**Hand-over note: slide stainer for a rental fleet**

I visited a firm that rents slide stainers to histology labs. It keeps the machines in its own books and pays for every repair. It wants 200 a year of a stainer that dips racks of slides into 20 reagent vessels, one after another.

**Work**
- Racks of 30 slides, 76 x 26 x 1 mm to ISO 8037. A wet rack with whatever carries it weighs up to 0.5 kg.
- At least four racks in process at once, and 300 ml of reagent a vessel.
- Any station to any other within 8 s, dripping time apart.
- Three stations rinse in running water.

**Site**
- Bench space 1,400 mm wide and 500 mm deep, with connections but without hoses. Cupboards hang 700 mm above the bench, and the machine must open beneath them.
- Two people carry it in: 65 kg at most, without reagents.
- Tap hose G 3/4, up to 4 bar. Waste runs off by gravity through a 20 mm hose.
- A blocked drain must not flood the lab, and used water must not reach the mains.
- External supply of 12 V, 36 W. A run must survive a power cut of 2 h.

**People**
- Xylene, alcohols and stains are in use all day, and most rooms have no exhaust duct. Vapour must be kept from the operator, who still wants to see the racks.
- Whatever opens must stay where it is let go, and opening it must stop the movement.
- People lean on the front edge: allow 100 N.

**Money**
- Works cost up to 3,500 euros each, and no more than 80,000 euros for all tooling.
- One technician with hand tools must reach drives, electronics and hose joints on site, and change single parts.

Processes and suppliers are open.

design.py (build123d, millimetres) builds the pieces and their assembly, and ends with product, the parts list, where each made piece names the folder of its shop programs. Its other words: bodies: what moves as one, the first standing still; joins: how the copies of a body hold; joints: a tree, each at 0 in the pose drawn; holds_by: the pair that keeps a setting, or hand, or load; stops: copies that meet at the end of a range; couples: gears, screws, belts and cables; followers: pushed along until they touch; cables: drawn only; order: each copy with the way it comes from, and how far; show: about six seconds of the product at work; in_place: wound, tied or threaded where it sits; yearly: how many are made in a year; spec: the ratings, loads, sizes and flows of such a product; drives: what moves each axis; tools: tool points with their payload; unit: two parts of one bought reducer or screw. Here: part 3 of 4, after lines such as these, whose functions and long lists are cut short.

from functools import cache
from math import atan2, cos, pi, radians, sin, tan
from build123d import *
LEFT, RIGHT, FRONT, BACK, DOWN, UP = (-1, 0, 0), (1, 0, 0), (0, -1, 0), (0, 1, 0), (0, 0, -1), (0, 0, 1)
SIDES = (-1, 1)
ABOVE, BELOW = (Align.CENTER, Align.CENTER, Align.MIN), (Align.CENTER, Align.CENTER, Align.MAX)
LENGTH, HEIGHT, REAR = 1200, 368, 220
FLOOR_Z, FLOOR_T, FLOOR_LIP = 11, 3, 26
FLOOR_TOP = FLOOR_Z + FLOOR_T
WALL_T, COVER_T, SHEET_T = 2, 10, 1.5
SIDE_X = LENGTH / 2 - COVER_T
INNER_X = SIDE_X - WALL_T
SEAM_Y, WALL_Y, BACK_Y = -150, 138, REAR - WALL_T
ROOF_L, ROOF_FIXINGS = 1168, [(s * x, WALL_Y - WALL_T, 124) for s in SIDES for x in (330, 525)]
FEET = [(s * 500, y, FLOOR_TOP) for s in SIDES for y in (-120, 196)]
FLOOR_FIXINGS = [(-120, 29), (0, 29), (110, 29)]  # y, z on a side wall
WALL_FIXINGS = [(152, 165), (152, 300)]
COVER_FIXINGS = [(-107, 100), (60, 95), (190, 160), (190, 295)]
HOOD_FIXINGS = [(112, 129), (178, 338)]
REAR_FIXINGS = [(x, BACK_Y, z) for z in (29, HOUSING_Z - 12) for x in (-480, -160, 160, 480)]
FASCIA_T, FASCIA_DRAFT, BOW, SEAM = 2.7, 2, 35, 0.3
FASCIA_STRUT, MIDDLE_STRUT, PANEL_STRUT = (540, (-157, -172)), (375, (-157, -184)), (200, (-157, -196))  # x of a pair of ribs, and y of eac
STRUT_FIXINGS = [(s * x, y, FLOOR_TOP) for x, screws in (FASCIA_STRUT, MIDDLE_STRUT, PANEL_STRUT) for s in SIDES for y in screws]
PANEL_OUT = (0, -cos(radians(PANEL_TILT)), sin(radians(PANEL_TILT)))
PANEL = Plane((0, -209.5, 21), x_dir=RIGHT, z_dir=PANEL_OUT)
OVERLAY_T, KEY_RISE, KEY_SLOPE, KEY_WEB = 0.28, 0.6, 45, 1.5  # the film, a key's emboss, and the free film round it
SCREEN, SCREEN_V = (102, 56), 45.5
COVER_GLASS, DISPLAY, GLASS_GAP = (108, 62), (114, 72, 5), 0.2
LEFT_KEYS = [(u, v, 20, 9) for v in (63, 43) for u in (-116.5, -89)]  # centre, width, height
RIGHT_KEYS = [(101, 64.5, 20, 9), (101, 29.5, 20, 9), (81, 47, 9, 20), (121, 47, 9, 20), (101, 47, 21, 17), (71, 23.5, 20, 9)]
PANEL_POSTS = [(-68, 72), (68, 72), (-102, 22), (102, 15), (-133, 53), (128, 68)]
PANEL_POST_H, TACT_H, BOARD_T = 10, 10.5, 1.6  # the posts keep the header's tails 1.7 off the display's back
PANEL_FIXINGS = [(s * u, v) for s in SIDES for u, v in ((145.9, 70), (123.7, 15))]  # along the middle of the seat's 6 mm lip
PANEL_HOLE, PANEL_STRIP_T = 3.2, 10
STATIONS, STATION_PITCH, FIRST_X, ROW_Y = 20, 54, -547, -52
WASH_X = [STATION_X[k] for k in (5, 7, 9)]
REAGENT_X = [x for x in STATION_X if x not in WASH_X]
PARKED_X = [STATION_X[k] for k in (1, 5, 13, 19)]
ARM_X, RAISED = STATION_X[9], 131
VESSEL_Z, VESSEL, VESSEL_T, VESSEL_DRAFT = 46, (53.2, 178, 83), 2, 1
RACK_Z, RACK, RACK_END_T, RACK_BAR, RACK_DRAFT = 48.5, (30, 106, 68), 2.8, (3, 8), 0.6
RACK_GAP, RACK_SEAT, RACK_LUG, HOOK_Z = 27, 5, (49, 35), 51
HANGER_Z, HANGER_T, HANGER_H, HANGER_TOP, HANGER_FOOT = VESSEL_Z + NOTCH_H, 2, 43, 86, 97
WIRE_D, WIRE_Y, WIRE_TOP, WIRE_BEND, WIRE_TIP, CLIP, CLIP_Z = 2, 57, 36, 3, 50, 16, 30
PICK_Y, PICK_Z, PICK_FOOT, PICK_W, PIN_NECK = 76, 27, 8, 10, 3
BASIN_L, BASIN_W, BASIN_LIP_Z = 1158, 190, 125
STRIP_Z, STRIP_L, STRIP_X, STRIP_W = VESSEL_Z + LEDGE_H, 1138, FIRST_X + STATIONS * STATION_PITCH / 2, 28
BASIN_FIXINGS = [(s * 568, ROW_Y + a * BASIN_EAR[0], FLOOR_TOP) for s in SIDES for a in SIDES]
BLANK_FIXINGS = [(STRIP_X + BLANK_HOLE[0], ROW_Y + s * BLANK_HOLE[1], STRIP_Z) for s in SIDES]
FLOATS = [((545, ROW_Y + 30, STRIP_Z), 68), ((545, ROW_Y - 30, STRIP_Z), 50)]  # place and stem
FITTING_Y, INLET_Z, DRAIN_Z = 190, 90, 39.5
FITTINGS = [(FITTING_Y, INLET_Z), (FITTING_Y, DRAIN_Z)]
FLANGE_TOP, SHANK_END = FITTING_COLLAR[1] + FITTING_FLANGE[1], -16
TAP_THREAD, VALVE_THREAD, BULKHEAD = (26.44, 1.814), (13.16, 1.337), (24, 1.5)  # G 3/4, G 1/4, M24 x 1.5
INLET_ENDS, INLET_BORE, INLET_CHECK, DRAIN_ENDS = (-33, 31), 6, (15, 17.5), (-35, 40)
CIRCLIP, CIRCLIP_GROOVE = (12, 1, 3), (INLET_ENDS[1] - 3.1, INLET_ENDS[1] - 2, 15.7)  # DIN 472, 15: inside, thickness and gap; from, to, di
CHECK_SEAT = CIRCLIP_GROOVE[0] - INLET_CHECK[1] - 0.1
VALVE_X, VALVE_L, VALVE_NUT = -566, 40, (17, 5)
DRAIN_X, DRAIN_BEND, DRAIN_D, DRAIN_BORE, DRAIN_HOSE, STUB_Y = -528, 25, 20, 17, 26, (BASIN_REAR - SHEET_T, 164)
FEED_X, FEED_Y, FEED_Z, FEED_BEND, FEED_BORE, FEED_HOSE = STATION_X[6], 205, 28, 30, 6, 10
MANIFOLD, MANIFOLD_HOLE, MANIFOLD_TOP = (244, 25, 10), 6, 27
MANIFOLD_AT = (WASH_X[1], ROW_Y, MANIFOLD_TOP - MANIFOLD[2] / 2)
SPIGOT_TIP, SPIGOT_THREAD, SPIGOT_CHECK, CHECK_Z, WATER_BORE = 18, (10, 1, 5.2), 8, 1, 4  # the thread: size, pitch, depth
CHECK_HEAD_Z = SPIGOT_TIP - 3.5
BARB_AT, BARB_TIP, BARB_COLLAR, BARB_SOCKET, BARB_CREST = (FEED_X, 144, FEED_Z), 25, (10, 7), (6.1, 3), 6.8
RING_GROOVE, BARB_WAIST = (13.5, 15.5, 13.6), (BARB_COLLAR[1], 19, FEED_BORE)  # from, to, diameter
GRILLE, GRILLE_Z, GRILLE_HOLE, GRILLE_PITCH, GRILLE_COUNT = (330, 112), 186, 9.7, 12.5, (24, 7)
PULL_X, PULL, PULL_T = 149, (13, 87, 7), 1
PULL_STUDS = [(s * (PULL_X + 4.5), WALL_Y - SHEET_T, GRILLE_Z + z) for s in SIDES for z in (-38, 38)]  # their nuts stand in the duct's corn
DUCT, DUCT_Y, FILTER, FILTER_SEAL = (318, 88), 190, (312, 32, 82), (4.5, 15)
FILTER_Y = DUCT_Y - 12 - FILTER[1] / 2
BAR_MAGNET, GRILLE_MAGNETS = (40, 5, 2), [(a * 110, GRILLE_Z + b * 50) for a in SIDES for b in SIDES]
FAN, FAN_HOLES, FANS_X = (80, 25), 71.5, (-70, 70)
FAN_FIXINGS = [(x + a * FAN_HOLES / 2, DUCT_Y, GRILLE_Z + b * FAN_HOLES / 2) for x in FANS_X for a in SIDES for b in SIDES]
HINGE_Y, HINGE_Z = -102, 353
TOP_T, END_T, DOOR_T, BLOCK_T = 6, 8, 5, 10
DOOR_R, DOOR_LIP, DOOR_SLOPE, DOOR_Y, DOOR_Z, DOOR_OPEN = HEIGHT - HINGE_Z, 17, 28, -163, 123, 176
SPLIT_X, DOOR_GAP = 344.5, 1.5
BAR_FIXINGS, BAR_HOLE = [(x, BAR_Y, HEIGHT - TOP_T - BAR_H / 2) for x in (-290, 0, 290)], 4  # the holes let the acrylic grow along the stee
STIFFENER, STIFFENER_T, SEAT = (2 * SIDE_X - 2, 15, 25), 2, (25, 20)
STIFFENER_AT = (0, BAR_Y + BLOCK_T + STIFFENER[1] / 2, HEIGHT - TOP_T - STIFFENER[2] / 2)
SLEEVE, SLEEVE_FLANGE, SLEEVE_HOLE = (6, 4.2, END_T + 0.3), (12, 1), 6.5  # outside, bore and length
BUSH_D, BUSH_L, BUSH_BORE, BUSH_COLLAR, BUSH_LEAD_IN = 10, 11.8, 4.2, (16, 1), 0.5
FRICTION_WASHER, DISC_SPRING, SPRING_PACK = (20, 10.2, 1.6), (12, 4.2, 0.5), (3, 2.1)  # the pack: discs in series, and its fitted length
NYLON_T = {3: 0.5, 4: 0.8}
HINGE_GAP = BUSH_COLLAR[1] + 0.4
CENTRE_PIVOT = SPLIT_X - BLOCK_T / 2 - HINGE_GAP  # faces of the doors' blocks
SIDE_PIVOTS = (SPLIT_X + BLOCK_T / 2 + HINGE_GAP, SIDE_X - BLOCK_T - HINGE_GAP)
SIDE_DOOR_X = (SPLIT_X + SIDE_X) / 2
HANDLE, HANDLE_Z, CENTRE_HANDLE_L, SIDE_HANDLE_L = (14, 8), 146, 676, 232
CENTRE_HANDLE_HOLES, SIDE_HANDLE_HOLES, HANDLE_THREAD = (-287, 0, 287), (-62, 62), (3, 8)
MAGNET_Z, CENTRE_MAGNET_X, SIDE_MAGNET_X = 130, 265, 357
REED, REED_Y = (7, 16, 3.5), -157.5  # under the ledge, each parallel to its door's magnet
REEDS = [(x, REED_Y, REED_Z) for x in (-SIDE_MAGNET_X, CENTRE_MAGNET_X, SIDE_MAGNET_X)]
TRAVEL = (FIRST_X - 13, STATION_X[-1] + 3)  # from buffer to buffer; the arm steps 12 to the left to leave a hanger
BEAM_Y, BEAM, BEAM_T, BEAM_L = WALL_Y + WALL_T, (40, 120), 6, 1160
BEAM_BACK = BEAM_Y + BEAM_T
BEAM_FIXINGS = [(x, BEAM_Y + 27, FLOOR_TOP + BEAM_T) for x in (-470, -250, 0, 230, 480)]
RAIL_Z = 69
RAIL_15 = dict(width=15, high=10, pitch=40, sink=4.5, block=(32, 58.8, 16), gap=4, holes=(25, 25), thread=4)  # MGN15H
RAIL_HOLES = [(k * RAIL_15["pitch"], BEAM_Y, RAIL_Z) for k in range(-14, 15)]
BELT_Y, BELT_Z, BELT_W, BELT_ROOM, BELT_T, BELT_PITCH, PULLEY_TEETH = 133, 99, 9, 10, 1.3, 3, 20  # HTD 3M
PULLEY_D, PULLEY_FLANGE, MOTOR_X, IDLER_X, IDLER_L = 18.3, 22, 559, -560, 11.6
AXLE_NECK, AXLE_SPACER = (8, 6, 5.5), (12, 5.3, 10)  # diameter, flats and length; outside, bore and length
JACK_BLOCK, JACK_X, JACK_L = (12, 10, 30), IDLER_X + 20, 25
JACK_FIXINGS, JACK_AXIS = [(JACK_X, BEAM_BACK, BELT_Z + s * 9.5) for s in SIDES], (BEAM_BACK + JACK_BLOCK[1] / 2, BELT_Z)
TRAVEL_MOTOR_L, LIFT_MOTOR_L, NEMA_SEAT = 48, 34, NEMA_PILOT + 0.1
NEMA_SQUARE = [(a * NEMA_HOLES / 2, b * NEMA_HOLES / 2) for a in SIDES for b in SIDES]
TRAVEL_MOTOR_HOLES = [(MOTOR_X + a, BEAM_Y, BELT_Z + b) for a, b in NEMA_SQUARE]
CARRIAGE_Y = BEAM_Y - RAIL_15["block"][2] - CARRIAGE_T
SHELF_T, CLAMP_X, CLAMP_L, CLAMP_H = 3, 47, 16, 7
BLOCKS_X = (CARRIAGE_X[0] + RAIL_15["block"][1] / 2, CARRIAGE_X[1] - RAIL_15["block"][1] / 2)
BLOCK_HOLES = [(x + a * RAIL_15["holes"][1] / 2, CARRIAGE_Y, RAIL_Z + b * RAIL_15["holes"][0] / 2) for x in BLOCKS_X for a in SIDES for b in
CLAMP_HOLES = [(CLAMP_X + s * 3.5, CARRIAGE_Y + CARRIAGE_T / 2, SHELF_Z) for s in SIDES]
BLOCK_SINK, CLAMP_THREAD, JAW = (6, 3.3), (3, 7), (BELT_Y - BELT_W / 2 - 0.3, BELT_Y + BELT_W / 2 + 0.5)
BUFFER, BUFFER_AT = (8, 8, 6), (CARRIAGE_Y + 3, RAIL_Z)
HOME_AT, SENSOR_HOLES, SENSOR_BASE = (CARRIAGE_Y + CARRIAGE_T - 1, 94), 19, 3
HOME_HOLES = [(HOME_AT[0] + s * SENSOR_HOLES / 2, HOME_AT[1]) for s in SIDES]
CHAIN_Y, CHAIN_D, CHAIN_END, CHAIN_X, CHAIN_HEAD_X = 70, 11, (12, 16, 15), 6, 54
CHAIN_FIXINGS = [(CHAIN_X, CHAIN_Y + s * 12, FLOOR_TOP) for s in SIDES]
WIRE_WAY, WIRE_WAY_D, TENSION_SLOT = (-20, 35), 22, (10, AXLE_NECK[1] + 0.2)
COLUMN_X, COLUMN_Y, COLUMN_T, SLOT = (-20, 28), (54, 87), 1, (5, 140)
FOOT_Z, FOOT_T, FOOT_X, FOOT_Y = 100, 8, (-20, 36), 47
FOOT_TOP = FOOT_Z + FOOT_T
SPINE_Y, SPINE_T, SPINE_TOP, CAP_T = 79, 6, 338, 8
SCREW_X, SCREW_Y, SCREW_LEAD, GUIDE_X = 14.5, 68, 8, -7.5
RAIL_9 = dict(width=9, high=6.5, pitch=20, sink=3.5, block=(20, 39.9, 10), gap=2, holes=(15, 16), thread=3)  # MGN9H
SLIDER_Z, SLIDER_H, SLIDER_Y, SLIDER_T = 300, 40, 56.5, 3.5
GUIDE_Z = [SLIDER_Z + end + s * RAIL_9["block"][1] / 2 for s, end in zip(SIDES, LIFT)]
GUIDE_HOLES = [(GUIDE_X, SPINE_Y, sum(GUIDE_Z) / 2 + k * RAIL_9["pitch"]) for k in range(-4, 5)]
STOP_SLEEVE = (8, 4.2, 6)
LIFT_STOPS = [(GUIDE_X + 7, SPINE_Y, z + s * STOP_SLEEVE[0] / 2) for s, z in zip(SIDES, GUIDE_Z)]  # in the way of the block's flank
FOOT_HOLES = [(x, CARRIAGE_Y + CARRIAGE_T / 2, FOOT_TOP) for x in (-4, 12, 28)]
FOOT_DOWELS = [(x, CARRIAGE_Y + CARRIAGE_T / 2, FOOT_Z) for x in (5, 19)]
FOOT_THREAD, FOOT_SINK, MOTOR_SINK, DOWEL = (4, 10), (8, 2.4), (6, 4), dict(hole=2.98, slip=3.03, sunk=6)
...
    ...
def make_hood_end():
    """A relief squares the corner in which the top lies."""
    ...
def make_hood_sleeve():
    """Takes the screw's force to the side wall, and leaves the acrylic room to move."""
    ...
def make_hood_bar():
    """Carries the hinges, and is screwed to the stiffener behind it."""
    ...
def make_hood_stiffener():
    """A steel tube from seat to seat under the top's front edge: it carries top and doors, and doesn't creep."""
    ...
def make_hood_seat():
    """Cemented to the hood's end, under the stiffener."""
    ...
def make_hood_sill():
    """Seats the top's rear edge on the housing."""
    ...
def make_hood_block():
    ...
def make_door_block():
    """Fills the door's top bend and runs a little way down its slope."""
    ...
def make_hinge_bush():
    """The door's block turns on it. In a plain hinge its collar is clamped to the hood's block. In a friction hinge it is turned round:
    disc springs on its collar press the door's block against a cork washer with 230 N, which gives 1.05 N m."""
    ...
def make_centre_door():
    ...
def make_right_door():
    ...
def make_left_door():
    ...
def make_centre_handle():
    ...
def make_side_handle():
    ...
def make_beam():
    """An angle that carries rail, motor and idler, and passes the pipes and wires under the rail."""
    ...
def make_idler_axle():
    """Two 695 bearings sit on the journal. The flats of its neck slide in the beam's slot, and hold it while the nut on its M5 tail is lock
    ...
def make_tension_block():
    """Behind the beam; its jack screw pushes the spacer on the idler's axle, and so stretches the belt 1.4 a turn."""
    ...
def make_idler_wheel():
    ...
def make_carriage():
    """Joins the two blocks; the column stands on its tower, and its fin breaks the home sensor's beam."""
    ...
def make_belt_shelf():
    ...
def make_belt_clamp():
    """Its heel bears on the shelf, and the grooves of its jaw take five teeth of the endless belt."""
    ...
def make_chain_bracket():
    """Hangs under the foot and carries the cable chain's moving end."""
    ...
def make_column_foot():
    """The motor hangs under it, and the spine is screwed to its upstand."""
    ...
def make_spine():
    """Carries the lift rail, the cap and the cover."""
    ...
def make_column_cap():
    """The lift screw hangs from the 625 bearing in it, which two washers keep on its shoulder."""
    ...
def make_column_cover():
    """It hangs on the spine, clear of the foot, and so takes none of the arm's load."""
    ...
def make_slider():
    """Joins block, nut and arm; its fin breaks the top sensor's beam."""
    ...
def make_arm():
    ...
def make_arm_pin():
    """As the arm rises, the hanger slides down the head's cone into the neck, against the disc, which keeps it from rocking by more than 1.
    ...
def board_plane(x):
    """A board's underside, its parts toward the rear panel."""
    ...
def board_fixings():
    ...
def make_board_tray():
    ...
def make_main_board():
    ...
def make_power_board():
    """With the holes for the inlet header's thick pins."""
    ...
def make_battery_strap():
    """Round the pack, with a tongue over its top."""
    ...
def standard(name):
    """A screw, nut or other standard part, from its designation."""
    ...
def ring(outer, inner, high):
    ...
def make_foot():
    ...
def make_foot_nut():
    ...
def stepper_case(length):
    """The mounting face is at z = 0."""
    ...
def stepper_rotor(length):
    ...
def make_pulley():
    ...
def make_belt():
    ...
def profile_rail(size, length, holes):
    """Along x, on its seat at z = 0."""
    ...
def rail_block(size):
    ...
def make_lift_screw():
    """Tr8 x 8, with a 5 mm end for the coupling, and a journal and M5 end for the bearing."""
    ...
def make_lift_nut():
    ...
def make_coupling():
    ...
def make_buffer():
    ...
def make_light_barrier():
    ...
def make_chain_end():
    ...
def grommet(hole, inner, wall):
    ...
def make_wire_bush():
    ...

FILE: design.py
def make_valve():
    """Along z from its inlet; the coil stands toward x."""
    barb = FEED_BORE / 2
    with BuildPart() as valve:
        Box(24, 24, VALVE_L, align=ABOVE)
        block((12, 46), (-14, 14), (5, VALVE_L - 5))
        turned([(0, VALVE_L), (barb, VALVE_L), (barb, VALVE_L + 15), (barb - 0.5, VALVE_L + 16), (0, VALVE_L + 16)])
        bore([(0, 0, 0)], DOWN, VALVE_THREAD[0], 12)
        bore([(0, 0, 0)], DOWN, 4, VALVE_L + 16)
    return valve.part


def make_valve_nut():
    with BuildPart() as nut:
        hexagon(VALVE_NUT[0], 0, VALVE_NUT[1])
        bore([(0, 0, 0)], DOWN, VALVE_THREAD[0], VALVE_NUT[1])
    return nut.part


def make_inlet_check_valve():
    return ring(INLET_CHECK[0], INLET_CHECK[0] / 2, INLET_CHECK[1])


def make_circlip():
    with BuildPart() as clip:
        tube(CIRCLIP_GROOVE[2], CIRCLIP[0], 0, CIRCLIP[1])
        block((0, CIRCLIP_GROOVE[2]), (-CIRCLIP[2] / 2, CIRCLIP[2] / 2), (0, CIRCLIP[1]), Mode.SUBTRACT)
    return clip.part


def make_spigot_check_valve():
    with BuildPart() as valve:
        tube(SPIGOT_CHECK, WATER_BORE, CHECK_Z, CHECK_HEAD_Z)
        tube(SPIGOT_THREAD[0], WATER_BORE, CHECK_HEAD_Z, SPIGOT_TIP)
        hexagon(5, SPIGOT_TIP, -3, Mode.SUBTRACT)
    return valve.part


def hose(corners, bend, outer, inner):
    with BuildPart() as part:
        with BuildLine() as path:
            FilletPolyline(*corners, radius=bend)
        with BuildSketch(Plane(corners[0], z_dir=Vector(corners[1]) - Vector(corners[0]))):
            Circle(outer / 2)
            Circle(inner / 2, mode=Mode.SUBTRACT)
        sweep(path=path.wire())
    return part.part


FEED_PATH = [(VALVE_X + VALVE_L + 1, FITTING_Y, INLET_Z), (FEED_X - 200, FITTING_Y, INLET_Z), (FEED_X - 100, FEED_Y, INLET_Z), (FEED_X, FEED_Y, INLET_Z), (FEED_X, FEED_Y, FEED_Z),
             (FEED_X, BARB_AT[1] + BARB_COLLAR[1] + 1, FEED_Z)]
DRAIN_PATH = [(DRAIN_X, BEAM_BACK + 2, DRAIN_Z), (DRAIN_X, FITTING_Y, DRAIN_Z), (1 - SIDE_X - SHANK_END, FITTING_Y, DRAIN_Z)]


def float_switch(stem):
    with BuildPart() as switch:
        turned([(0, -stem), (6, -stem), (6, 1.5 - stem), (4, 1.5 - stem), (4, 2 - stem), (9.5, 2 - stem, 2), (9.5, 18 - stem, 2), (4, 18 - stem), (4, 9), (0, 9)])
        hexagon(13, 0, -4)
    return switch.part


def make_filter_seal():
    """Foam tape round the cassette, butted at the corners; the duct squeezes it by a third."""
    thick, wide = FILTER_SEAL
    with BuildPart() as seal:
        with BuildSketch(Plane.XZ):
            Rectangle(FILTER[0] + 2 * thick, FILTER[2] + 2 * thick)
            Rectangle(FILTER[0], FILTER[2], mode=Mode.SUBTRACT)
        extrude(amount=wide / 2, both=True)
    return seal.part


def make_fan():
    with BuildPart() as fan:
        with BuildSketch():
            RectangleRounded(FAN[0], FAN[0], 4)
            Circle(FAN[0] / 2 - 2, mode=Mode.SUBTRACT)
            with GridLocations(FAN_HOLES, FAN_HOLES, 2, 2):
                Circle(1.7, mode=Mode.SUBTRACT)
        extrude(amount=FAN[1])
        Cylinder(16, FAN[1], align=ABOVE)
        with Locations((0, 0, FAN[1])), PolarLocations(FAN[0] / 4 + 7, 4, 45):
            Box(26, 3, 2.5, align=BELOW)
        with Locations((0, 0, 11)), PolarLocations(25, 7):
            Box(22, 22, 1, rotation=(40, 0, 0))
    return fan.part


def brick(size, radius=0):
    with BuildPart() as part:
        Box(*size, align=ABOVE)
        if radius:
            fillet(part.edges().filter_by(Axis.Z), radius)
    return part.part


def make_battery():
    with BuildPart() as battery:
        add(brick(BATTERY, 9))
        fillet(battery.edges().filter_by(Plane.XY), 2)
    return battery.part


@cache
def plug(series, ways):
    """A keyed JST header with its plug in."""
    size = JST[series]
    long, wide, header = size["pitch"] * ways + size["ends"], size["wide"], size["header"]
    with BuildPart() as part:
        Box(long, wide, header, align=ABOVE)
        Box(long - 1.6, wide - 1.6, size["high"], align=ABOVE)
        block((-1, 1), (wide / 2 - 1, wide / 2), (header, header + 1.5))
    return part.part


def make_display():
    """Its cover glass fills the panel plate's opening, flush with the plate's face."""
    with BuildPart() as display:
        with Locations((0, SCREEN_V)):
            Box(*DISPLAY, align=BELOW)
        extrude(screen_shape(COVER_GLASS, 1), SHEET_T)
    return display.part


def make_disc_springs():
    """The discs of one hinge, in series and as fitted; the pack stands on an outer rim."""
    (outside, inside, thick), (count, long) = DISC_SPRING, SPRING_PACK
    pitch = long / count
    with BuildPart() as pack:
        for k in range(count):
            low, high = (inside, outside) if k % 2 else (outside, inside)
            turned([(low / 2, k * pitch - 0.02 * bool(k)), (high / 2, (k + 1) * pitch - thick), (high / 2, (k + 1) * pitch), (low / 2, k * pitch + thick)])
    return pack.part


def make_key_switch():
    with BuildPart() as switch:
        Box(6, 6, 3.5, align=ABOVE)
        Cylinder(1.75, TACT_H, align=ABOVE)
    return switch.part


def make_jack():
    with BuildPart() as jack:
        turned([(0, -13), (3.25, -13), (3.25, -8), (4, -8), (4, 0), (5, 0), (5, 2), (2.9, 2), (2.9, -7), (1, -7), (1, 0), (0, 0)])
    return jack.part


def make_rocker():
    with BuildPart() as rocker:
        Box(21, 15, 2, align=ABOVE)
        Box(19, 12.7, 11, align=BELOW)
        Box(7.8, 4.8, 17, align=BELOW)
        block((-10, 10), (-2, 2), (-5, -WALL_T))  # snap catches
        extrude(outline(Plane.XZ, [(-8.3, 2), (8.3, 2), (8.3, 5), (-8.3, 3)]), 5, both=True)
    return rocker.part


def make_usb_socket():
    with BuildPart() as socket:
        with BuildSketch():
            SlotOverall(38, 13)
        extrude(amount=-7)
        Box(17, 13, 19, align=BELOW)
        Box(8.6, 8, 9, align=BELOW, mode=Mode.SUBTRACT)
        bore([(x - USB_AT[0], 0, 0) for x, _, _ in USB_HOLES], UP, 3, 7)
    return socket.part


# ======== Places
COLUMN = Pos(ARM_X, 0, 0)
SHUT = Pos(0, HINGE_Y, HINGE_Z)
OPEN = SHUT * Rot(-DOOR_OPEN, 0, 0)
PLATE = PANEL.location
PANEL_BOARD = PLATE * Pos(0, 0, SHEET_T - PANEL_POST_H - BOARD_T)
TRAVEL_MOTOR = Plane((MOTOR_X, BEAM_BACK, BELT_Z), x_dir=UP, z_dir=FRONT).location
PULLEY = TRAVEL_MOTOR * Pos(0, 0, BEAM_BACK - BELT_Y)
IDLER = Plane((IDLER_X, BEAM_Y, BELT_Z), x_dir=RIGHT, z_dir=FRONT).location
INLET, DRAIN = [Plane(at, x_dir=BACK, z_dir=LEFT).location for at in side_points(-1, SIDE_X, FITTINGS)]
SPIGOTS = [Pos(x, ROW_Y, MANIFOLD_TOP) for x in WASH_X]
LIFT_AXIS = COLUMN * Pos(SCREW_X, SCREW_Y, 0)
LOADS = [Pos(x, ROW_Y, 0) for x in PARKED_X] + [Pos(ARM_X, ROW_Y, RAISED)]
HOOD_BLOCKS_X = [BLOCK_T / 2 - SIDE_X, -SPLIT_X, SPLIT_X, SIDE_X - BLOCK_T / 2]
SIDE_BLOCKS_X = [SIDE_PIVOTS[0] + BLOCK_T / 2, SIDE_PIVOTS[1] - BLOCK_T / 2]
DOOR_BLOCKS = ([SHUT * Pos(-x, 0, 0) for x in SIDE_BLOCKS_X[::-1]] + [OPEN * Pos(s * (CENTRE_PIVOT - BLOCK_T / 2), 0, 0) for s in SIDES]
               + [SHUT * Pos(x, 0, 0) for x in SIDE_BLOCKS_X])
HINGES = [on([(x, HINGE_Y, HINGE_Z)], (s, 0, 0), BLOCK_T / 2)[0] for x in HOOD_BLOCKS_X for s in SIDES][1:-1]  # on a hood block's face, z toward the door
BRAKED = (1, 3, 4, 6)  # the friction hinges: both of the centre door, and the outer one of each side door
BRAKES, SPRING_Z = [HINGES[k - 1] for k in BRAKED], HINGE_GAP + BLOCK_T + BUSH_COLLAR[1]
BUSHES = [place * Pos(0, 0, SPRING_Z) * Rot(180, 0, 0) if k in BRAKED else place for k, place in enumerate(HINGES, 1)]
SPRING_TOPS = [place * Pos(0, 0, SPRING_Z + SPRING_PACK[1]) for place in BRAKES]
DOOR_FACE = DOOR_Y - HINGE_Y
PLUGS = [(board_plane(x).location * Pos(u, PLUG_V, BOARD_T), (series, ways)) for x, plugs in ((MAIN_X, MAIN_PLUGS), (POWER_X, POWER_PLUGS)) for u, series, ways in plugs.values()]
PLUGS.append((PANEL_BOARD * Pos(*PANEL_PLUG, 0) * Rot(180, 0, 0), PANEL_HEADER))


def moved(place, places):
    return [place * p for p in places]


def both_sides(x, places, inward=False):
    return [p for s in SIDES for p in on(side_points(s, x, places), (-s if inward else s, 0, 0))]

def handle_fixings(lift=0):
    doors = ((SHUT, -SIDE_DOOR_X, SIDE_HANDLE_HOLES), (OPEN, 0, CENTRE_HANDLE_HOLES), (SHUT, SIDE_DOOR_X, SIDE_HANDLE_HOLES))
    return [place * on([(middle + x, DOOR_FACE + DOOR_T, HANDLE_Z - HINGE_Z)], BACK, lift)[0] for place, middle, holes in doors for x in holes]


STANDARD = {  # designation, and the place of each copy; each comes in along its own z
    "Floor nut": ("CLINCH M4", both_sides(INNER_X - FLOOR_T, FLOOR_FIXINGS, True) + on(REAR_FIXINGS[:4], FRONT, FLOOR_T)),
    "Beam nut": ("CLINCH M5", on(BEAM_FIXINGS, DOWN, BEAM_T + FLOOR_T)),
    "Beam screw": ("ISO4762 M5x12", on(BEAM_FIXINGS, UP)),
    "Rail screw": ("ISO4762 M3x10", on(RAIL_HOLES, FRONT, RAIL_15["high"] - RAIL_15["sink"])),
    "Travel motor screw": ("ISO10642 M3x10", on(TRAVEL_MOTOR_HOLES, FRONT)),
    "Pulley screw": ("ISO4026 M3x4", moved(PULLEY, on([(6, 0, 9)], RIGHT))),
    "Idler washer": ("ISO7089 M3", [IDLER * Pos(0, 0, IDLER_L)]),
    "Idler screw": ("ISO7380 M3x6", [IDLER * Pos(0, 0, IDLER_L + 0.5)]),
    "Tension washer": ("ISO7089 M5", on([(IDLER_X, BEAM_BACK, BELT_Z)], BACK, AXLE_SPACER[2])),
    "Tension nut": ("ISO4032 M5", on([(IDLER_X, BEAM_BACK, BELT_Z)], BACK, AXLE_SPACER[2] + 1)),
    "Tension block screw": ("ISO4762 M4x16", on(JACK_FIXINGS, BACK, JACK_BLOCK[1])),
    "Jack screw": (f"ISO4762 M4x{JACK_L}", on([(IDLER_X + AXLE_SPACER[0] / 2, *JACK_AXIS)], RIGHT, JACK_L)),
    "Block screw": ("ISO4762 M3x8", moved(COLUMN, on(BLOCK_HOLES, FRONT, -BLOCK_SINK[1]))),
    "Clamp screw": ("ISO4762 M3x16", moved(COLUMN, on(CLAMP_HOLES, UP, SHELF_T + CLAMP_H))),
    "Dowel": ("ISO2338 3x10", moved(COLUMN, on(FOOT_DOWELS, UP, -DOWEL["sunk"]))),
    "Foot screw": ("ISO7380 M4x12", moved(COLUMN, on(FOOT_HOLES, UP, -FOOT_SINK[1]))),
    "Lift motor screw": ("ISO4762 M3x8", moved(COLUMN, on(LIFT_MOTOR_HOLES, UP, -MOTOR_SINK[1]))),
    "Spine screw": ("ISO4762 M4x16", moved(COLUMN, on(SPINE_HOLES, BACK, UPSTAND[1]))),
    "Guide screw": ("ISO4762 M3x8", moved(COLUMN, on(GUIDE_HOLES, FRONT, RAIL_9["high"] - RAIL_9["sink"]))),
    "Slider screw": ("ISO7380 M3x6", moved(COLUMN, on(SLIDER_HOLES, FRONT))),
    "Nut screw": ("ISO7380 M3x8", moved(COLUMN, on(NUT_HOLES, UP, NUT_FLANGE[2]))),
    "Arm screw": ("ISO7380 M3x8", moved(COLUMN, on(ARM_HOLES, LEFT, ARM_T))),
    "Pin nut": ("ISO4032 M4", moved(COLUMN, on(ARM_PINS, LEFT, ARM_T))),
    "Cap screw": ("ISO4762 M3x14", moved(COLUMN, on(CAP_HOLES, UP, CAP_T))),
    "Thrust nut": ("ISO10511 M5", [LIFT_AXIS * Pos(0, 0, SPINE_TOP + CAP_T)]),
    "Keeper washer": ("ISO7089 M4", moved(COLUMN, on(KEEPERS, UP))),
    "Keeper screw": ("ISO7380 M4x8", moved(COLUMN, on(KEEPERS, UP, 0.8))),
    "Stop screw": ("ISO7380 M4x12", moved(COLUMN, on(LIFT_STOPS, FRONT, STOP_SLEEVE[2]))),
    "Top sensor screw": ("ISO7380 M3x8", moved(COLUMN, on(TOP_SENSOR_HOLES, DOWN, SENSOR_BASE))),
    "Column screw": ("ISO7380 M3x6", moved(COLUMN, on(CASE_HOLES[0], LEFT, COLUMN_T) + on(CASE_HOLES[1], RIGHT, COLUMN_T))),
    "Bracket screw": ("ISO7380 M3x8", moved(COLUMN, on(BRACKET_HOLES, DOWN, BRACKET_T))),
    "Chain head screw": ("ISO7380 M3x6", moved(COLUMN, on(CHAIN_HEAD_HOLES, DOWN, 2.5))),
    "Chain foot screw": ("ISO7380 M3x6", on(CHAIN_FIXINGS, UP, 2.5)),
    "Side nut": ("CLINCH M3", on(side_points(-1, SIDE_X, HOME_HOLES), LEFT) + both_sides(SIDE_X, [BUFFER_AT])),
    "Rail cover screw": ("ISO10642 M3x8", on(ROOF_FIXINGS, FRONT)),
    "Home sensor screw": ("ISO7380 M3x8", on(side_points(-1, INNER_X, HOME_HOLES), RIGHT, SENSOR_BASE)),
    "Hood nut": ("CLINCH M4", both_sides(INNER_X, HOOD_FIXINGS, True)),
    "Floor screw": ("ISO7380 M4x8", both_sides(SIDE_X, FLOOR_FIXINGS)),
    "Wall nut": ("CLINCH M4", both_sides(INNER_X - WALL_T, WALL_FIXINGS, True) + on(REAR_FIXINGS[4:], FRONT, WALL_T)),
    "Wall screw": ("ISO7380 M4x8", both_sides(SIDE_X, WALL_FIXINGS)),
    "Cover screw": ("TAPPING 2.9x9.5", both_sides(INNER_X, COVER_FIXINGS, True)),
    "Rear screw": ("ISO7380 M4x8", on(REAR_FIXINGS, BACK, WALL_T)),
    "Fitting nut": ("ISO4035 M24x1.5", on(side_points(-1, INNER_X, FITTINGS), RIGHT)),
    "Basin nut": ("CLINCH M4", on(BASIN_FIXINGS, DOWN, FLOOR_T)),
    "Basin screw": ("ISO7380 M4x8", on(BASIN_FIXINGS, UP, SHEET_T)),
    "Spigot ring": ("ORING 13.5x1.5", [place * Pos(0, 0, sum(RING_GROOVE[:2]) / 2) for place in SPIGOTS]),
    "Deck nut": ("CLINCH M3", on(BLANK_FIXINGS, DOWN, SHEET_T)),
    "Deck screw": ("ISO7380 M3x6", on(BLANK_FIXINGS, UP, SHEET_T)),
    "Float nut": ("ISO4035 M8", on([p for p, _ in FLOATS], UP, SHEET_T)),
    "Strut screw": ("TAPPING 4.2x16", on(STRUT_FIXINGS, DOWN, FLOOR_T)),
    "Panel post": (f"STANDOFF M3x{PANEL_POST_H}", moved(PLATE, on([(u, v, SHEET_T) for u, v in PANEL_POSTS], DOWN))),
    "Panel screw": ("ISO7380 M3x6", moved(PANEL_BOARD, on([(u, v, 0) for u, v in PANEL_POSTS], DOWN))),
    "Plate screw": ("TAPPING 2.9x13", moved(PLATE, on([(u, v, SHEET_T + OVERLAY_T) for u, v in PANEL_FIXINGS], UP))),
    "Pull stud": ("STUD M3x8", on(PULL_STUDS, BACK, -PULL_T)),
    "Pull nut": ("ISO4032 M3", on(PULL_STUDS, BACK, SHEET_T)),
    "Fan post": ("STANDOFF M3x12", on(FAN_FIXINGS, FRONT)),
    "Fan screw": ("ISO7380 M3x30", on(FAN_FIXINGS, BACK, FAN[1])),
    "Board post": ("STANDOFF M3x10", on(board_fixings(), BACK, BEAM_BACK - BOARD_Y)),
    "Board screw": ("ISO7380 M3x6", on(board_fixings(), BACK, BOARD_T)),
    "Tray screw": ("ISO7380 M4x6", on(TRAY_FIXINGS, BACK, SHEET_T)),
    "Strap screw": ("ISO7380 M4x6", on(STRAP_FIXINGS, BACK, SHEET_T)),
    "Jack nut": ("ISO4035 M8x1", on([JACK_AT], FRONT, WALL_T)),
    "USB screw": ("ISO7380 M3x8", on(USB_HOLES, BACK)),
    "Hood screw": ("ISO7380 M4x16", both_sides(SIDE_X + SLEEVE[2] + SLEEVE_FLANGE[1], HOOD_FIXINGS)),
    "Bar washer": ("NYLON M3", on(BAR_FIXINGS, FRONT)),
    "Bar screw": ("ISO7380 M3x14", on(BAR_FIXINGS, FRONT, NYLON_T[3])),
    "Handle washer": ("NYLON M3", handle_fixings()),
    "Handle screw": ("ISO7380 M3x12", handle_fixings(NYLON_T[3])),
    "Door magnet": ("MAGNET 6x5", [place * on([(x, DOOR_FACE, MAGNET_Z - HINGE_Z)], BACK)[0] for place, x in ((SHUT, -SIDE_MAGNET_X), (OPEN, CENTRE_MAGNET_X), (SHUT, SIDE_MAGNET_X))]),
    "Hinge washer": ("NYLON M4", both_sides(SIDE_X + END_T, [(HINGE_Y, HINGE_Z)])),
    "End hinge screw": ("ISO7380 M4x40", both_sides(SIDE_X + END_T + NYLON_T[4], [(HINGE_Y, HINGE_Z)])),
    "Middle hinge screw": ("ISO7380 M4x45", SPRING_TOPS[1:3]),
    "Hinge nut": ("ISO10511 M4", SPRING_TOPS[::3] + both_sides(SPLIT_X + BLOCK_T / 2 + BUSH_L, [(HINGE_Y, HINGE_Z)])),
}


def fitted(name):
    designation, places = STANDARD[name]
    return [place * standard(designation) for place in places]


def copies(places, piece):
    return [place * piece for place in places]


def plugs(*kind):
    return [place * plug(*kind) for place, header in PLUGS if header == kind]


if __name__ == "__main__":
    assembly = Compound(children=[
        Location() * make_floor(),  # Floor-1
        *copies([Pos(x, y, 0) for x, y, _ in FEET], make_foot()),  # Foot
        *copies(on(FEET, UP), make_foot_nut()),  # Foot nut
        Location() * make_left_wall(),  # Left wall-1
        Location() * make_right_wall(),  # Right wall-1
        Location() * make_left_cover(),  # Left cover-1
        Location() * make_right_cover(),  # Right cover-1
        Location() * make_chamber_wall(),  # Chamber wall-1
        Location() * make_rail_cover(),  # Rail cover-1
        Location() * make_rear_panel(),  # Rear panel-1
        Location() * make_fascia(),  # Fascia-1
        *copies([Pos(s * FASCIA_STRUT[0], 0, 0) for s in SIDES], make_fascia_strut()),  # Fascia strut
        *copies([Pos(s * MIDDLE_STRUT[0], 0, 0) for s in SIDES], make_middle_strut()),  # Middle strut
        *copies([Pos(s * PANEL_STRUT[0], 0, 0) for s in SIDES], make_panel_strut()),  # Panel strut
        *copies([PLATE * Pos(0, 0, -FASCIA_T - PANEL_STRIP_T / 2) * Rot(0, turn, 0) for turn in (180, 0)], make_panel_strip()),  # Panel strip
        PLATE * make_panel_plate(),  # Panel plate-1
        PLATE * Pos(0, 0, SHEET_T) * make_overlay(),  # Overlay-1
        PLATE * make_display(),  # Display-1
        PANEL_BOARD * make_panel_board(),  # Panel board-1
        *copies([PANEL_BOARD * Pos(u, v, BOARD_T) for u, v, *_ in LEFT_KEYS + RIGHT_KEYS], make_key_switch()),  # Key switch
        Location() * make_basin(),  # Basin-1
        *copies([Pos(0, ROW_Y, FLOOR_TOP) * Rot(0, 0, turn) * Pos(BASIN_L / 2, 0, 0) for turn in (180, 0)], make_basin_end()),  # Basin end
        *copies([Pos(STRIP_X, ROW_Y, STRIP_Z) * Rot(0, 0, turn) for turn in (180, 0)], make_locating_strip()),  # Locating strip
        Location() * make_blank_deck(),  # Blank deck-1
        Pos(FLOATS[0][0]) * float_switch(FLOATS[0][1]),  # Low float-1
        Pos(FLOATS[1][0]) * float_switch(FLOATS[1][1]),  # High float-1
        on([(DRAIN_X, STUB_Y[0], DRAIN_Z)], BACK)[0] * make_drain_stub(),  # Drain stub-1
        Pos(MANIFOLD_AT) * make_manifold(),  # Manifold-1
        *copies([Pos(MANIFOLD_AT) * Plane((s * MANIFOLD[0] / 2, 0, 0), x_dir=BACK, z_dir=(s, 0, 0)).location for s in SIDES], make_manifold_cap()),  # Manifold cap
        Location() * make_feed_pipe(),  # Feed pipe-1
        on([BARB_AT], BACK)[0] * make_barb(),  # Barb-1
        *copies(SPIGOTS, make_spigot()),  # Spigot
        *copies(SPIGOTS, make_spigot_check_valve()),  # Spigot check valve
        INLET * make_inlet_fitting(),  # Inlet fitting-1
        INLET * Pos(0, 0, CHECK_SEAT) * make_inlet_check_valve(),  # Inlet check valve-1
        INLET * Pos(0, 0, CIRCLIP_GROOVE[0]) * make_circlip(),  # Inlet circlip-1
        DRAIN * make_drain_fitting(),  # Drain fitting-1
        on([(VALVE_X, FITTING_Y, INLET_Z)], LEFT)[0] * make_valve_nut(),  # Valve nut-1
        Plane((VALVE_X, FITTING_Y, INLET_Z), x_dir=UP, z_dir=RIGHT).location * make_valve(),  # Valve-1
        Location() * hose(FEED_PATH, FEED_BEND, FEED_HOSE, FEED_BORE),  # Feed hose-1
        Location() * hose(DRAIN_PATH, DRAIN_BEND, DRAIN_HOSE, DRAIN_D),  # Drain hose-1
        *copies(on(FEED_PATH[:1], RIGHT, 3) + on(FEED_PATH[-1:], BACK, 3), ring(FEED_HOSE + 1.2, FEED_HOSE, 6)),  # Feed clip
        *copies(on(DRAIN_PATH[:1], BACK, 4) + on(DRAIN_PATH[-1:], RIGHT, 4), ring(DRAIN_HOSE + 1.4, DRAIN_HOSE, 7)),  # Drain clip
        *copies([Pos(x, ROW_Y, VESSEL_Z) for x in REAGENT_X], make_vessel()),  # Vessel
        *copies([Pos(x, ROW_Y, VESSEL_Z) for x in WASH_X], make_wash_vessel()),  # Wash vessel
        *copies([p * Pos(0, 0, RACK_Z) for p in LOADS], make_rack()),  # Rack
        *copies([p * Pos(0, 0, RACK_Z + RACK_SEAT) for p in LOADS], make_slides()),  # Slides
        *copies([p * Pos(0, 0, HANGER_Z) for p in LOADS], make_hanger()),  # Hanger
        *copies([p * Rot(0, 0, turn) * Pos(0, WIRE_Y, HANGER_Z) for p in LOADS for turn in (180, 0)], make_hanger_wire()),  # Hanger wire
        *copies([p * Plane((s * HANGER_T / 2, y, HANGER_Z + CLIP_Z), x_dir=UP, z_dir=(s, 0, 0)).location for p in LOADS for y in (-WIRE_Y, WIRE_Y) for s in SIDES], make_wire_clip()),  # Wire clip
        Location() * make_grille(),  # Grille-1
        *copies([Pos(0, WALL_Y - SHEET_T, GRILLE_Z) * Rot(0, turn, 0) for turn in (180, 0)], make_grille_pull()),  # Grille pull
        *copies([Plane((x, WALL_Y, z), x_dir=RIGHT, z_dir=BACK).location for x, z in GRILLE_MAGNETS], brick(BAR_MAGNET)),  # Grille magnet
        Location() * make_plenum(),  # Plenum-1
        Pos(0, FILTER_Y, GRILLE_Z - FILTER[2] / 2) * brick(FILTER),  # Filter-1
        Pos(0, FILTER_Y, GRILLE_Z) * make_filter_seal(),  # Filter seal-1
        *copies([Plane((x, DUCT_Y, GRILLE_Z), x_dir=RIGHT, z_dir=BACK).location for x in FANS_X], make_fan()),  # Fan
        Location() * make_hood_top(),  # Hood top-1
        *copies([Pos(s * (SIDE_X + END_T / 2), 0, 0) for s in SIDES], make_hood_end()),  # Hood end
        Location() * make_hood_bar(),  # Hood bar-1
        Location() * make_hood_stiffener(),  # Hood stiffener-1
        *copies([Pos(s * (SIDE_X - BLOCK_T / 2), STIFFENER_AT[1], STIFFENER_AT[2] - STIFFENER[2] / 2) for s in SIDES], make_hood_seat()),  # Hood seat
        *copies(both_sides(SIDE_X, HOOD_FIXINGS), make_hood_sleeve()),  # Hood sleeve
        Location() * make_hood_sill(),  # Hood sill-1
        *copies([SHUT * Pos(x, 0, 0) for x in HOOD_BLOCKS_X], make_hood_block()),  # Hood block
        *copies(DOOR_BLOCKS, make_door_block()),  # Door block
        *copies(BUSHES, make_hinge_bush()),  # Hinge bush
        *copies([place * Pos(0, 0, (HINGE_GAP - FRICTION_WASHER[2]) / 2) for place in BRAKES], ring(*FRICTION_WASHER)),  # Friction washer
        *copies([place * Pos(0, 0, SPRING_Z) for place in BRAKES], make_disc_springs()),  # Hinge spring
        SHUT * make_left_door(),  # Left door-1
        OPEN * make_centre_door(),  # Centre door-1
        SHUT * make_right_door(),  # Right door-1
        OPEN * Pos(0, DOOR_FACE, HANDLE_Z - HINGE_Z) * make_centre_handle(),  # Centre handle-1
        *copies([Pos(s * SIDE_DOOR_X, DOOR_Y, HANDLE_Z) for s in SIDES], make_side_handle()),  # Side handle
        *copies([Pos(p) * Rot(180 + FASCIA_DRAFT, 0, 0) for p in REEDS], brick(REED, 1)),  # Door switch
        Location() * make_beam(),  # Beam-1
        Plane((0, BEAM_Y, RAIL_Z), x_dir=RIGHT, z_dir=FRONT).location * profile_rail(RAIL_15, BEAM_L, len(RAIL_HOLES)),  # Travel rail-1
        *copies([COLUMN * Plane((x, BEAM_Y, RAIL_Z), x_dir=RIGHT, z_dir=FRONT).location for x in BLOCKS_X], rail_block(RAIL_15)),  # Travel block
        TRAVEL_MOTOR * stepper_case(TRAVEL_MOTOR_L),  # Travel motor-1
        TRAVEL_MOTOR * stepper_rotor(TRAVEL_MOTOR_L),  # Travel rotor-1
        PULLEY * make_pulley(),  # Pulley-1
        Plane(((MOTOR_X + IDLER_X) / 2, BELT_Y, BELT_Z), x_dir=RIGHT, z_dir=FRONT).location * make_belt(),  # Belt-1
        IDLER * make_idler_axle(),  # Idler axle-1
        on([(IDLER_X, BEAM_BACK, BELT_Z)], BACK)[0] * ring(*AXLE_SPACER),  # Tension spacer-1
        Location() * make_tension_block(),  # Tension block-1
        IDLER * Pos(0, 0, BEAM_Y - BELT_Y) * make_idler_wheel(),  # Idler wheel-1
        *copies([IDLER * Pos(0, 0, z) for z in (2.5, 7.5)], ring(7.6, 5, 4)),  # Idler inner ring
        *copies([IDLER * Pos(0, 0, z) for z in (2.5, 7.5)], ring(13, 7.7, 4)),  # Idler outer ring
        *copies(both_sides(INNER_X, [BUFFER_AT], True), make_buffer()),  # Buffer
        *copies(moved(COLUMN, on(LIFT_STOPS, FRONT)), ring(*STOP_SLEEVE)),  # Stop sleeve
        Plane((-INNER_X, *HOME_AT), x_dir=BACK, z_dir=RIGHT).location * make_light_barrier(),  # Light barrier-1
        COLUMN * Plane(TOP_SENSOR, x_dir=RIGHT, z_dir=DOWN).location * make_light_barrier(),  # Light barrier-2
        Pos(CHAIN_X, CHAIN_Y, FLOOR_TOP) * make_chain_end(),  # Chain end-1
        COLUMN * Pos(CHAIN_HEAD_X, CHAIN_Y, FOOT_Z - BRACKET_T) * Rot(180, 0, 0) * make_chain_end(),  # Chain end-2
        on([(WIRE_WAY[0], BEAM_Y, WIRE_WAY[1])], BACK)[0] * grommet(WIRE_WAY_D, 17, BEAM_T),  # Grommet-1
        COLUMN * on([(*FOOT_WIRE, FOOT_TOP)], DOWN)[0] * grommet(FOOT_WIRE_D, 4, FOOT_T),  # Foot grommet-1
        COLUMN * on([(SENSOR_WIRE[0], SPINE_Y, SENSOR_WIRE[1])], BACK, SPINE_T)[0] * make_wire_bush(),  # Spine grommet-1
        COLUMN * make_carriage(),  # Carriage-1
        COLUMN * make_belt_shelf(),  # Belt shelf-1
        COLUMN * make_belt_clamp(),  # Belt clamp-1
        COLUMN * make_chain_bracket(),  # Chain bracket-1
        COLUMN * make_column_foot(),  # Column foot-1
        COLUMN * make_spine(),  # Spine-1
        COLUMN * make_column_cap(),  # Column cap-1
        COLUMN * make_column_cover(),  # Column cover-1
        LIFT_AXIS * Pos(0, 0, FOOT_Z) * stepper_case(LIFT_MOTOR_L),  # Lift motor-1
        LIFT_AXIS * Pos(0, 0, FOOT_Z) * stepper_rotor(LIFT_MOTOR_L),  # Lift rotor-1
        LIFT_AXIS * Pos(0, 0, COUPLING_Z) * make_coupling(),  # Coupling-1
        LIFT_AXIS * make_lift_screw(),  # Lift screw-1
        LIFT_AXIS * Pos(0, 0, SLIDER_Z + SLIDER_H / 2) * make_lift_nut(),  # Lift nut-1
        LIFT_AXIS * Pos(0, 0, SPINE_TOP + CAP_T - THRUST[2]) * ring(8.5, *THRUST[1:]),  # Thrust inner ring-1

        LIFT_AXIS * Pos(0, 0, SPINE_TOP + CAP_T - THRUST[2]) * ring(THRUST[0], 8.6, THRUST[2]),  # Thrust outer ring-1
        COLUMN * Plane((GUIDE_X, SPINE_Y, sum(GUIDE_Z) / 2), x_dir=UP, z_dir=FRONT).location * profile_rail(RAIL_9, GUIDE_Z[1] - GUIDE_Z[0] - 2, len(GUIDE_HOLES)),  # Lift rail-1
        COLUMN * Plane((GUIDE_X, SPINE_Y, SLIDER_Z), x_dir=UP, z_dir=FRONT).location * rail_block(RAIL_9),  # Lift block-1
        COLUMN * make_slider(),  # Slider-1
        COLUMN * make_arm(),  # Arm-1
        *copies(moved(COLUMN, on(ARM_PINS, RIGHT)), make_arm_pin()),  # Arm pin
        Location() * make_board_tray(),  # Board tray-1
        board_plane(MAIN_X).location * make_main_board(),  # Main board-1
        board_plane(MAIN_X).location * Pos(0, DOOR_RELAY_V, BOARD_T) * brick(DOOR_RELAY),  # Door relay-1
        board_plane(POWER_X).location * make_power_board(),  # Power board-1
        *plugs("XH", 2),  # Two-way plug
        *plugs("XH", 3),  # Three-way plug
        *plugs("XH", 4),  # Four-way plug
        *plugs("XH", 5),  # Five-way plug
        *plugs("XH", 8),  # Eight-way plug
        *plugs("PH", 2),  # Small two-way plug
        *plugs("PH", 3),  # Small three-way plug
        *plugs("PH", 4),  # Small four-way plug
        *plugs("PH", 5),  # Small five-way plug
        *plugs("VH", 2),  # Large two-way plug
        Pos(BATTERY_X, BEAM_BACK + BATTERY[1] / 2, FLOOR_TOP + BEAM_T) * make_battery(),  # Battery-1
        Location() * make_battery_strap(),  # Battery strap-1
        on([JACK_AT], BACK)[0] * make_jack(),  # Supply socket-1
        Plane(ROCKER_AT, x_dir=RIGHT, z_dir=BACK).location * make_rocker(),  # Power switch-1
        Plane(USB_AT, x_dir=RIGHT, z_dir=BACK).location * Pos(0, 0, -WALL_T) * make_usb_socket(),  # USB socket-1
        *fitted("Floor nut"),  # Floor nut
        *fitted("Beam nut"),  # Beam nut
        *fitted("Beam screw"),  # Beam screw
        *fitted("Rail screw"),  # Rail screw
        *fitted("Travel motor screw"),  # Travel motor screw
        *fitted("Pulley screw"),  # Pulley screw
        *fitted("Idler washer"),  # Idler washer
        *fitted("Idler screw"),  # Idler screw
        *fitted("Tension washer"),  # Tension washer
        *fitted("Tension nut"),  # Tension nut
        *fitted("Tension block screw"),  # Tension block screw
        *fitted("Jack screw"),  # Jack screw
        *fitted("Block screw"),  # Block screw
        *fitted("Clamp screw"),  # Clamp screw
        *fitted("Dowel"),  # Dowel
        *fitted("Foot screw"),  # Foot screw
        *fitted("Lift motor screw"),  # Lift motor screw
        *fitted("Spine screw"),  # Spine screw
        *fitted("Guide screw"),  # Guide screw
        *fitted("Slider screw"),  # Slider screw
        *fitted("Nut screw"),  # Nut screw
        *fitted("Arm screw"),  # Arm screw
        *fitted("Pin nut"),  # Pin nut
        *fitted("Cap screw"),  # Cap screw
        *fitted("Thrust nut"),  # Thrust nut
        *fitted("Keeper washer"),  # Keeper washer
        *fitted("Keeper screw"),  # Keeper screw
        *fitted("Stop screw"),  # Stop screw
        *fitted("Top sensor screw"),  # Top sensor screw
        *fitted("Column screw"),  # Column screw
        *fitted("Bracket screw"),  # Bracket screw
        *fitted("Chain head screw"),  # Chain head screw
        *fitted("Chain foot screw"),  # Chain foot screw
        *fitted("Side nut"),  # Side nut
        *fitted("Rail cover screw"),  # Rail cover screw
        *fitted("Home sensor screw"),  # Home sensor screw
        *fitted("Hood nut"),  # Hood nut
        *fitted("Floor screw"),  # Floor screw
        *fitted("Wall nut"),  # Wall nut
        *fitted("Wall screw"),  # Wall screw
        *fitted("Cover screw"),  # Cover screw
        *fitted("Rear screw"),  # Rear screw
        *fitted("Fitting nut"),  # Fitting nut
        *fitted("Basin nut"),  # Basin nut
        *fitted("Basin screw"),  # Basin screw
        *fitted("Spigot ring"),  # Spigot ring
        *fitted("Deck nut"),  # Deck nut
        *fitted("Deck screw"),  # Deck screw
        *fitted("Float nut"),  # Float nut
        *fitted("Strut screw"),  # Strut screw
        *fitted("Panel post"),  # Panel post
        *fitted("Panel screw"),  # Panel screw
        *fitted("Plate screw"),  # Plate screw
        *fitted("Pull stud"),  # Pull stud
        *fitted("Pull nut"),  # Pull nut
        *fitted("Fan post"),  # Fan post
        *fitted("Fan screw"),  # Fan screw
        *fitted("Board post"),  # Board post
        *fitted("Board screw"),  # Board screw
        *fitted("Tray screw"),  # Tray screw
        *fitted("Strap screw"),  # Strap screw
        *fitted("Jack nut"),  # Jack nut
        *fitted("USB screw"),  # USB screw
        *fitted("Hood screw"),  # Hood screw
        *fitted("Bar washer"),  # Bar washer
        *fitted("Bar screw"),  # Bar screw
        *fitted("Handle washer"),  # Handle washer
        *fitted("Handle screw"),  # Handle screw
        *fitted("Door magnet"),  # Door magnet
        *fitted("Hinge washer"),  # Hinge washer
        *fitted("End hinge screw"),  # End hinge screw
        *fitted("Middle hinge screw"),  # Middle hinge screw
        *fitted("Hinge nut"),  # Hinge nut
    ])


# ======== Product
def every(name, count=None):
    return [f"{name}-{k + 1}" for k in range(count or len(STANDARD[name][1]))]


def some(name, *numbers):
    return [f"{name}-{k}" for k in numbers]


def all_of(*names):
    return [copy for name in names for copy in every(name)]


def joined(parts, to, how):
    return [[part, to, how] for part in parts]


def put(parts, way=None, travel=None):
    return {"put": [parts] if isinstance(parts, str) else parts, **({"from": list(way), "travel": travel} if way else {})}


def group(name, *steps):
    return {"group": name, "steps": list(steps)}


def fit(*names, only=None):
    """The steps that put standard parts in, one for each direction."""
    steps = []
    for name in names:
        designation, places = STANDARD[name]
        travel, ways = 6 + float((designation + "x6").split("x")[1]) + 10 * designation.startswith(("ISO403", "ISO10511")), {}
        for k, place in enumerate(places, 1):
            if not only or k in only:
                ways.setdefault(tuple(round(c, 4) + 0 for c in Plane(place).z_dir), []).append(f"{name}-{k}")
        steps += [put(parts, way, travel) for way, parts in ways.items()]
    return steps


def made(name, material, finish, **more):
    return {name: {"folder": name.lower().replace(" ", "_"), "material": material, "finish": finish, **more}}


def bought(name, what, material, finish, grams, **more):
    return {name: {"bought": what, "material": material, "finish": finish, "grams": grams, **more}}


def thread(male, d, pitch, start, end):
    return {"male": male, "d": d, "pitch": pitch, "from": list(start), "to": list(end)}


def block_threads(size):
    top = size["block"][2]
    return [thread(False, 3, 0.5, (a * size["holes"][1] / 2, b * size["holes"][0] / 2, top), (a * size["holes"][1] / 2, b * size["holes"][0] / 2, top - size["thread"])) for a in SIDES for b in SIDES]


def cable(d, corners, finish="black rubber", body="frame", place=Location()):
    """A cable through its corners, each bent to a little over three diameters."""
    points = [(place * Pos(c)).position for c in corners]
    ways = [(b - a).normalized() for a, b in zip(points, points[1:])]
    through = [(points[0], ways[0])]
    for point, before, after in zip(points[1:], ways, ways[1:]):
        reach = 3.3 * d * max(tan(radians(before.get_angle(after)) / 2), 0.5)
        through += [(point - before * reach, before), (point + after * reach, after)]
    through.append((points[-1], ways[-1]))
    return {"d": d, "finish": finish, "through": [[body, [round(c, 2) for c in p], [round(c, 3) for c in way]] for p, way in through]}


def lead(name, y, z, board=(MAIN_X, MAIN_PLUGS)):
    """From a board's plug out to y, and down to z."""
    u, series, _ = board[1][name]
    x, top = board[0] - u, BOARD_Z + PLUG_V
    return [(x, BOARD_Y + BOARD_T + JST[series]["high"], top), (x, y, top), (x, y, z)]


def forward(name, y, z, aside, above):
    """From a plug along the rear housing, down, and through the beam's grommet."""
    x, level = WIRE_WAY[0] + aside, WIRE_WAY[1] + above
    return lead(name, y, z) + [(x, y, z), (x, y, level), (x, CARRIAGE_Y + 8, level)]


def door_lead(name, reed, y, z, aside, above, run):
    x, low = WIRE_WAY[0] + aside, FLOOR_TOP + 3
    return cable(2.5, forward(name, y, z, aside, above) + [(x, 95, low), (x, run, low), (reed[0], run, low), (reed[0], reed[1], low), (reed[0], reed[1], reed[2] - REED[2])])


def float_lead(name, at, y, z):
    x, top = INNER_X - 4, at[2] + 19
    return cable(2.5, lead(name, y, z) + [(x, y, z), (x, at[1], z), (x, at[1], top), (at[0], at[1], top), (at[0], at[1], at[2] + 9)])


def rear_leads(name, y, at, deep, finishes):
    """Two wires from the power board to a part in the rear panel."""
    corners = lead(name, y, 140, (POWER_X, POWER_PLUGS)) + [(at[0], 172, 110), (at[0], 172, at[2]), (at[0], REAR - deep, at[2])]
    return [cable(2, corners, finish, place=Pos(s * 1.25, 0, 0)) for s, finish in zip(SIDES, finishes)]


def chain():
    """The cable chain as it lies: along the floor, round its bend and back to the carriage."""
    low, high = CHAIN_LOW, CHAIN_HIGH
    bend = (TRAVEL[1] + ARM_X) / 2 + CHAIN_HEAD_X + CHAIN_END[0] / 2
    return {"d": CHAIN_D, "finish": "black plastic", "through": [
        ["frame", [CHAIN_X, CHAIN_Y, low], RIGHT], ["frame", [bend, CHAIN_Y, low], RIGHT], ["frame", [bend + (high - low) / 2, CHAIN_Y, (high + low) / 2], UP],
        ["frame", [bend, CHAIN_Y, high], LEFT], ["carriage", [ARM_X + CHAIN_HEAD_X, CHAIN_Y, high], LEFT]]}


def load_steps(k):
    """Hanger k: its wires and clips are welded on, then the filled rack is sprung between the wires."""
    return group(f"load {k}", put(f"Hanger-{k}"), put(some("Hanger wire", 2 * k - 1, 2 * k), DOWN, 40), put(some("Wire clip", 4 * k - 3, 4 * k - 1), LEFT, 10),
                 put(some("Wire clip", 4 * k - 2, 4 * k), RIGHT, 10), group(f"rack {k}", put(f"Rack-{k}"), put(f"Slides-{k}", UP, 80)), put(f"@rack {k}", DOWN, 40))


def door_steps(name, k, handle, screws):
    inward = Plane((OPEN if k == 2 else SHUT) * door_slope(0).location).y_dir
    outward = -Plane(OPEN if k == 2 else SHUT).y_dir
    bushes = [put(f"Hinge bush-{n}", way if n not in BRAKED else [-c for c in way], 25) for n, way in ((2 * k - 1, LEFT), (2 * k, RIGHT))]
    washers = [put(f"Friction washer-{BRAKED.index(n) + 1}", way, 10) for n, way in ((2 * k - 1, LEFT), (2 * k, RIGHT)) if n in BRAKED]
    return group(name.lower(), put(f"{name}-1"), put(some("Door block", 2 * k - 1, 2 * k), inward, 40), put(handle, outward, 20), *fit("Handle washer", "Handle screw", only=screws),
                 *fit("Door magnet", only=[k]), *bushes, *washers)


def door_body(name, k, handle, screws):
    return [f"{name}-1", *some("Door block", 2 * k - 1, 2 * k), handle, *some("Handle washer", *screws), *some("Handle screw", *screws), f"Door magnet-{k}"]


DOORS = [("Left door", 1, "Side handle-1", (1, 2)), ("Centre door", 2, "Centre handle-1", (3, 4, 5)), ("Right door", 3, "Side handle-2", (6, 7))]
WHITE, SHELL = "#e6f0f1 paint", "#e6f0f1 plastic"  # powder on the steel, and two-pack polyurethane, which xylene doesn't etch, on the ABS in view
BLUE, DEEP_BLUE = "clear #08a4d8 plastic", "#0f7cb8 plastic"  # the tinted acrylic through its sheet, and through a thick piece
STEEL, INOX, HARD_INOX, TURNING, ALLOY = "steel DC01", "stainless steel 304", "stainless spring steel 301", "stainless steel 303", "aluminium 6061-T6"
TRAVEL_DRIVE, LIFT_DRIVE = "NEMA 17 stepper motor 42 x 48, 1.8 deg, 0.45 N m, 1.2 A, 6 mH", "NEMA 17 stepper motor 42 x 34, 1.8 deg, 0.28 N m, 1.3 A, 2.8 mH"
TRAVEL_GUIDE, LIFT_GUIDE = "stainless linear guide MGN15H, rail 1160 with two blocks", "stainless linear guide MGN9H, rail 182 with one block"
LEAD_SCREW, MOTOR_THREADS = "lead screw Tr8 x 8 with acetal nut, ends machined", [thread(False, 3, 0.5, (a, b, 0), (a, b, -4.5)) for a, b in NEMA_SQUARE]
PLUG_NAMES = {("XH", 2): "Two-way plug", ("XH", 3): "Three-way plug", ("XH", 4): "Four-way plug", ("XH", 5): "Five-way plug", ("XH", 8): "Eight-way plug",
              ("PH", 2): "Small two-way plug", ("PH", 3): "Small three-way plug", ("PH", 4): "Small four-way plug", ("PH", 5): "Small five-way plug", ("VH", 2): "Large two-way plug"}
PLUG_COPIES = [f"{PLUG_NAMES[kind]}-{sum(header == kind for _, header in PLUGS[:k + 1])}" for k, (_, kind) in enumerate(PLUGS)]
POWER, PANEL_IN = (POWER_X, POWER_PLUGS), [-c for c in PANEL_OUT]
STRUTS = every("Fascia strut", 2) + every("Middle strut", 2) + every("Panel strut", 2)
LOAD_RISE = (0, PICK_Z - PICK_FOOT - PIN_NECK / 2)
PANEL_SOCKET = (PLUGS[-1][0] * Pos(0, 0, JST[PANEL_HEADER[0]]["high"])).position

product = {
    "name": "Linear slide stainer",
    "yearly": 200,
    "pieces": {
        **made("Floor", STEEL, WHITE), **made("Left wall", STEEL, WHITE), **made("Right wall", STEEL, WHITE), **made("Chamber wall", STEEL, WHITE),
        **made("Rail cover", STEEL, WHITE), **made("Rear panel", STEEL, WHITE), **made("Plenum", STEEL, WHITE), **made("Grille", STEEL, WHITE), **made("Grille pull", INOX, "stainless steel"),
        **made("Left cover", "ABS", WHITE), **made("Right cover", "ABS", WHITE), **made("Fascia", "ABS", WHITE),
        **made("Fascia strut", "ABS", SHELL), **made("Middle strut", "ABS", SHELL), **made("Panel strut", "ABS", SHELL), **made("Panel strip", "ABS", SHELL),
        **made("Panel plate", "aluminium 5052-H32", "aluminium"), **made("Overlay", "PET", "#f2f4f6 plastic"),
        **made("Panel board", "FR4", "green plastic"), **made("Main board", "FR4", "green plastic"), **made("Power board", "FR4", "green plastic"),
        **made("Board tray", "galvanised steel DX51D", "zinc steel"), **made("Battery strap", "galvanised steel DX51D", "zinc steel"),
        **made("Basin", INOX, "stainless steel"), **made("Basin end", INOX, "stainless steel"), **made("Locating strip", INOX, "stainless steel"),
        **made("Blank deck", INOX, "stainless steel"), **made("Drain stub", INOX, "stainless steel"), **made("Feed pipe", INOX, "stainless steel"),
        **made("Manifold", INOX, "stainless steel"), **made("Manifold cap", INOX, "stainless steel"), **made("Spigot", INOX, "stainless steel"), **made("Barb", INOX, "stainless steel"),
        **made("Inlet fitting", TURNING, "stainless steel"), **made("Drain fitting", TURNING, "stainless steel"),
        **made("Vessel", "acetal (POM)", "#f4f4f0 plastic"), **made("Wash vessel", "acetal (POM)", "#f4f4f0 plastic"), **made("Rack", "PBT-GF30", "black plastic"),
        **made("Hanger", INOX, "stainless steel"), **made("Hanger wire", HARD_INOX, "stainless steel", flexible=True), **made("Wire clip", INOX, "stainless steel"),
        **made("Hood top", "acrylic", BLUE), **made("Hood end", "acrylic", BLUE), **made("Hood bar", "acrylic", DEEP_BLUE), **made("Hood sill", "acrylic", BLUE),
        **made("Hood block", "acrylic", DEEP_BLUE), **made("Door block", "acrylic", DEEP_BLUE), **made("Hinge bush", TURNING, "stainless steel"),
        **made("Hood stiffener", INOX, "stainless steel"), **made("Hood seat", "acrylic", DEEP_BLUE), **made("Hood sleeve", TURNING, "stainless steel"),
        **made("Left door", "acrylic", BLUE), **made("Centre door", "acrylic", BLUE), **made("Right door", "acrylic", BLUE),
        **made("Centre handle", "acrylic", DEEP_BLUE), **made("Side handle", "acrylic", DEEP_BLUE),
        **made("Beam", "aluminium 6063-T6", "aluminium"), **made("Idler axle", TURNING, "stainless steel"), **made("Idler wheel", ALLOY, "aluminium"), **made("Tension block", ALLOY, "aluminium"),
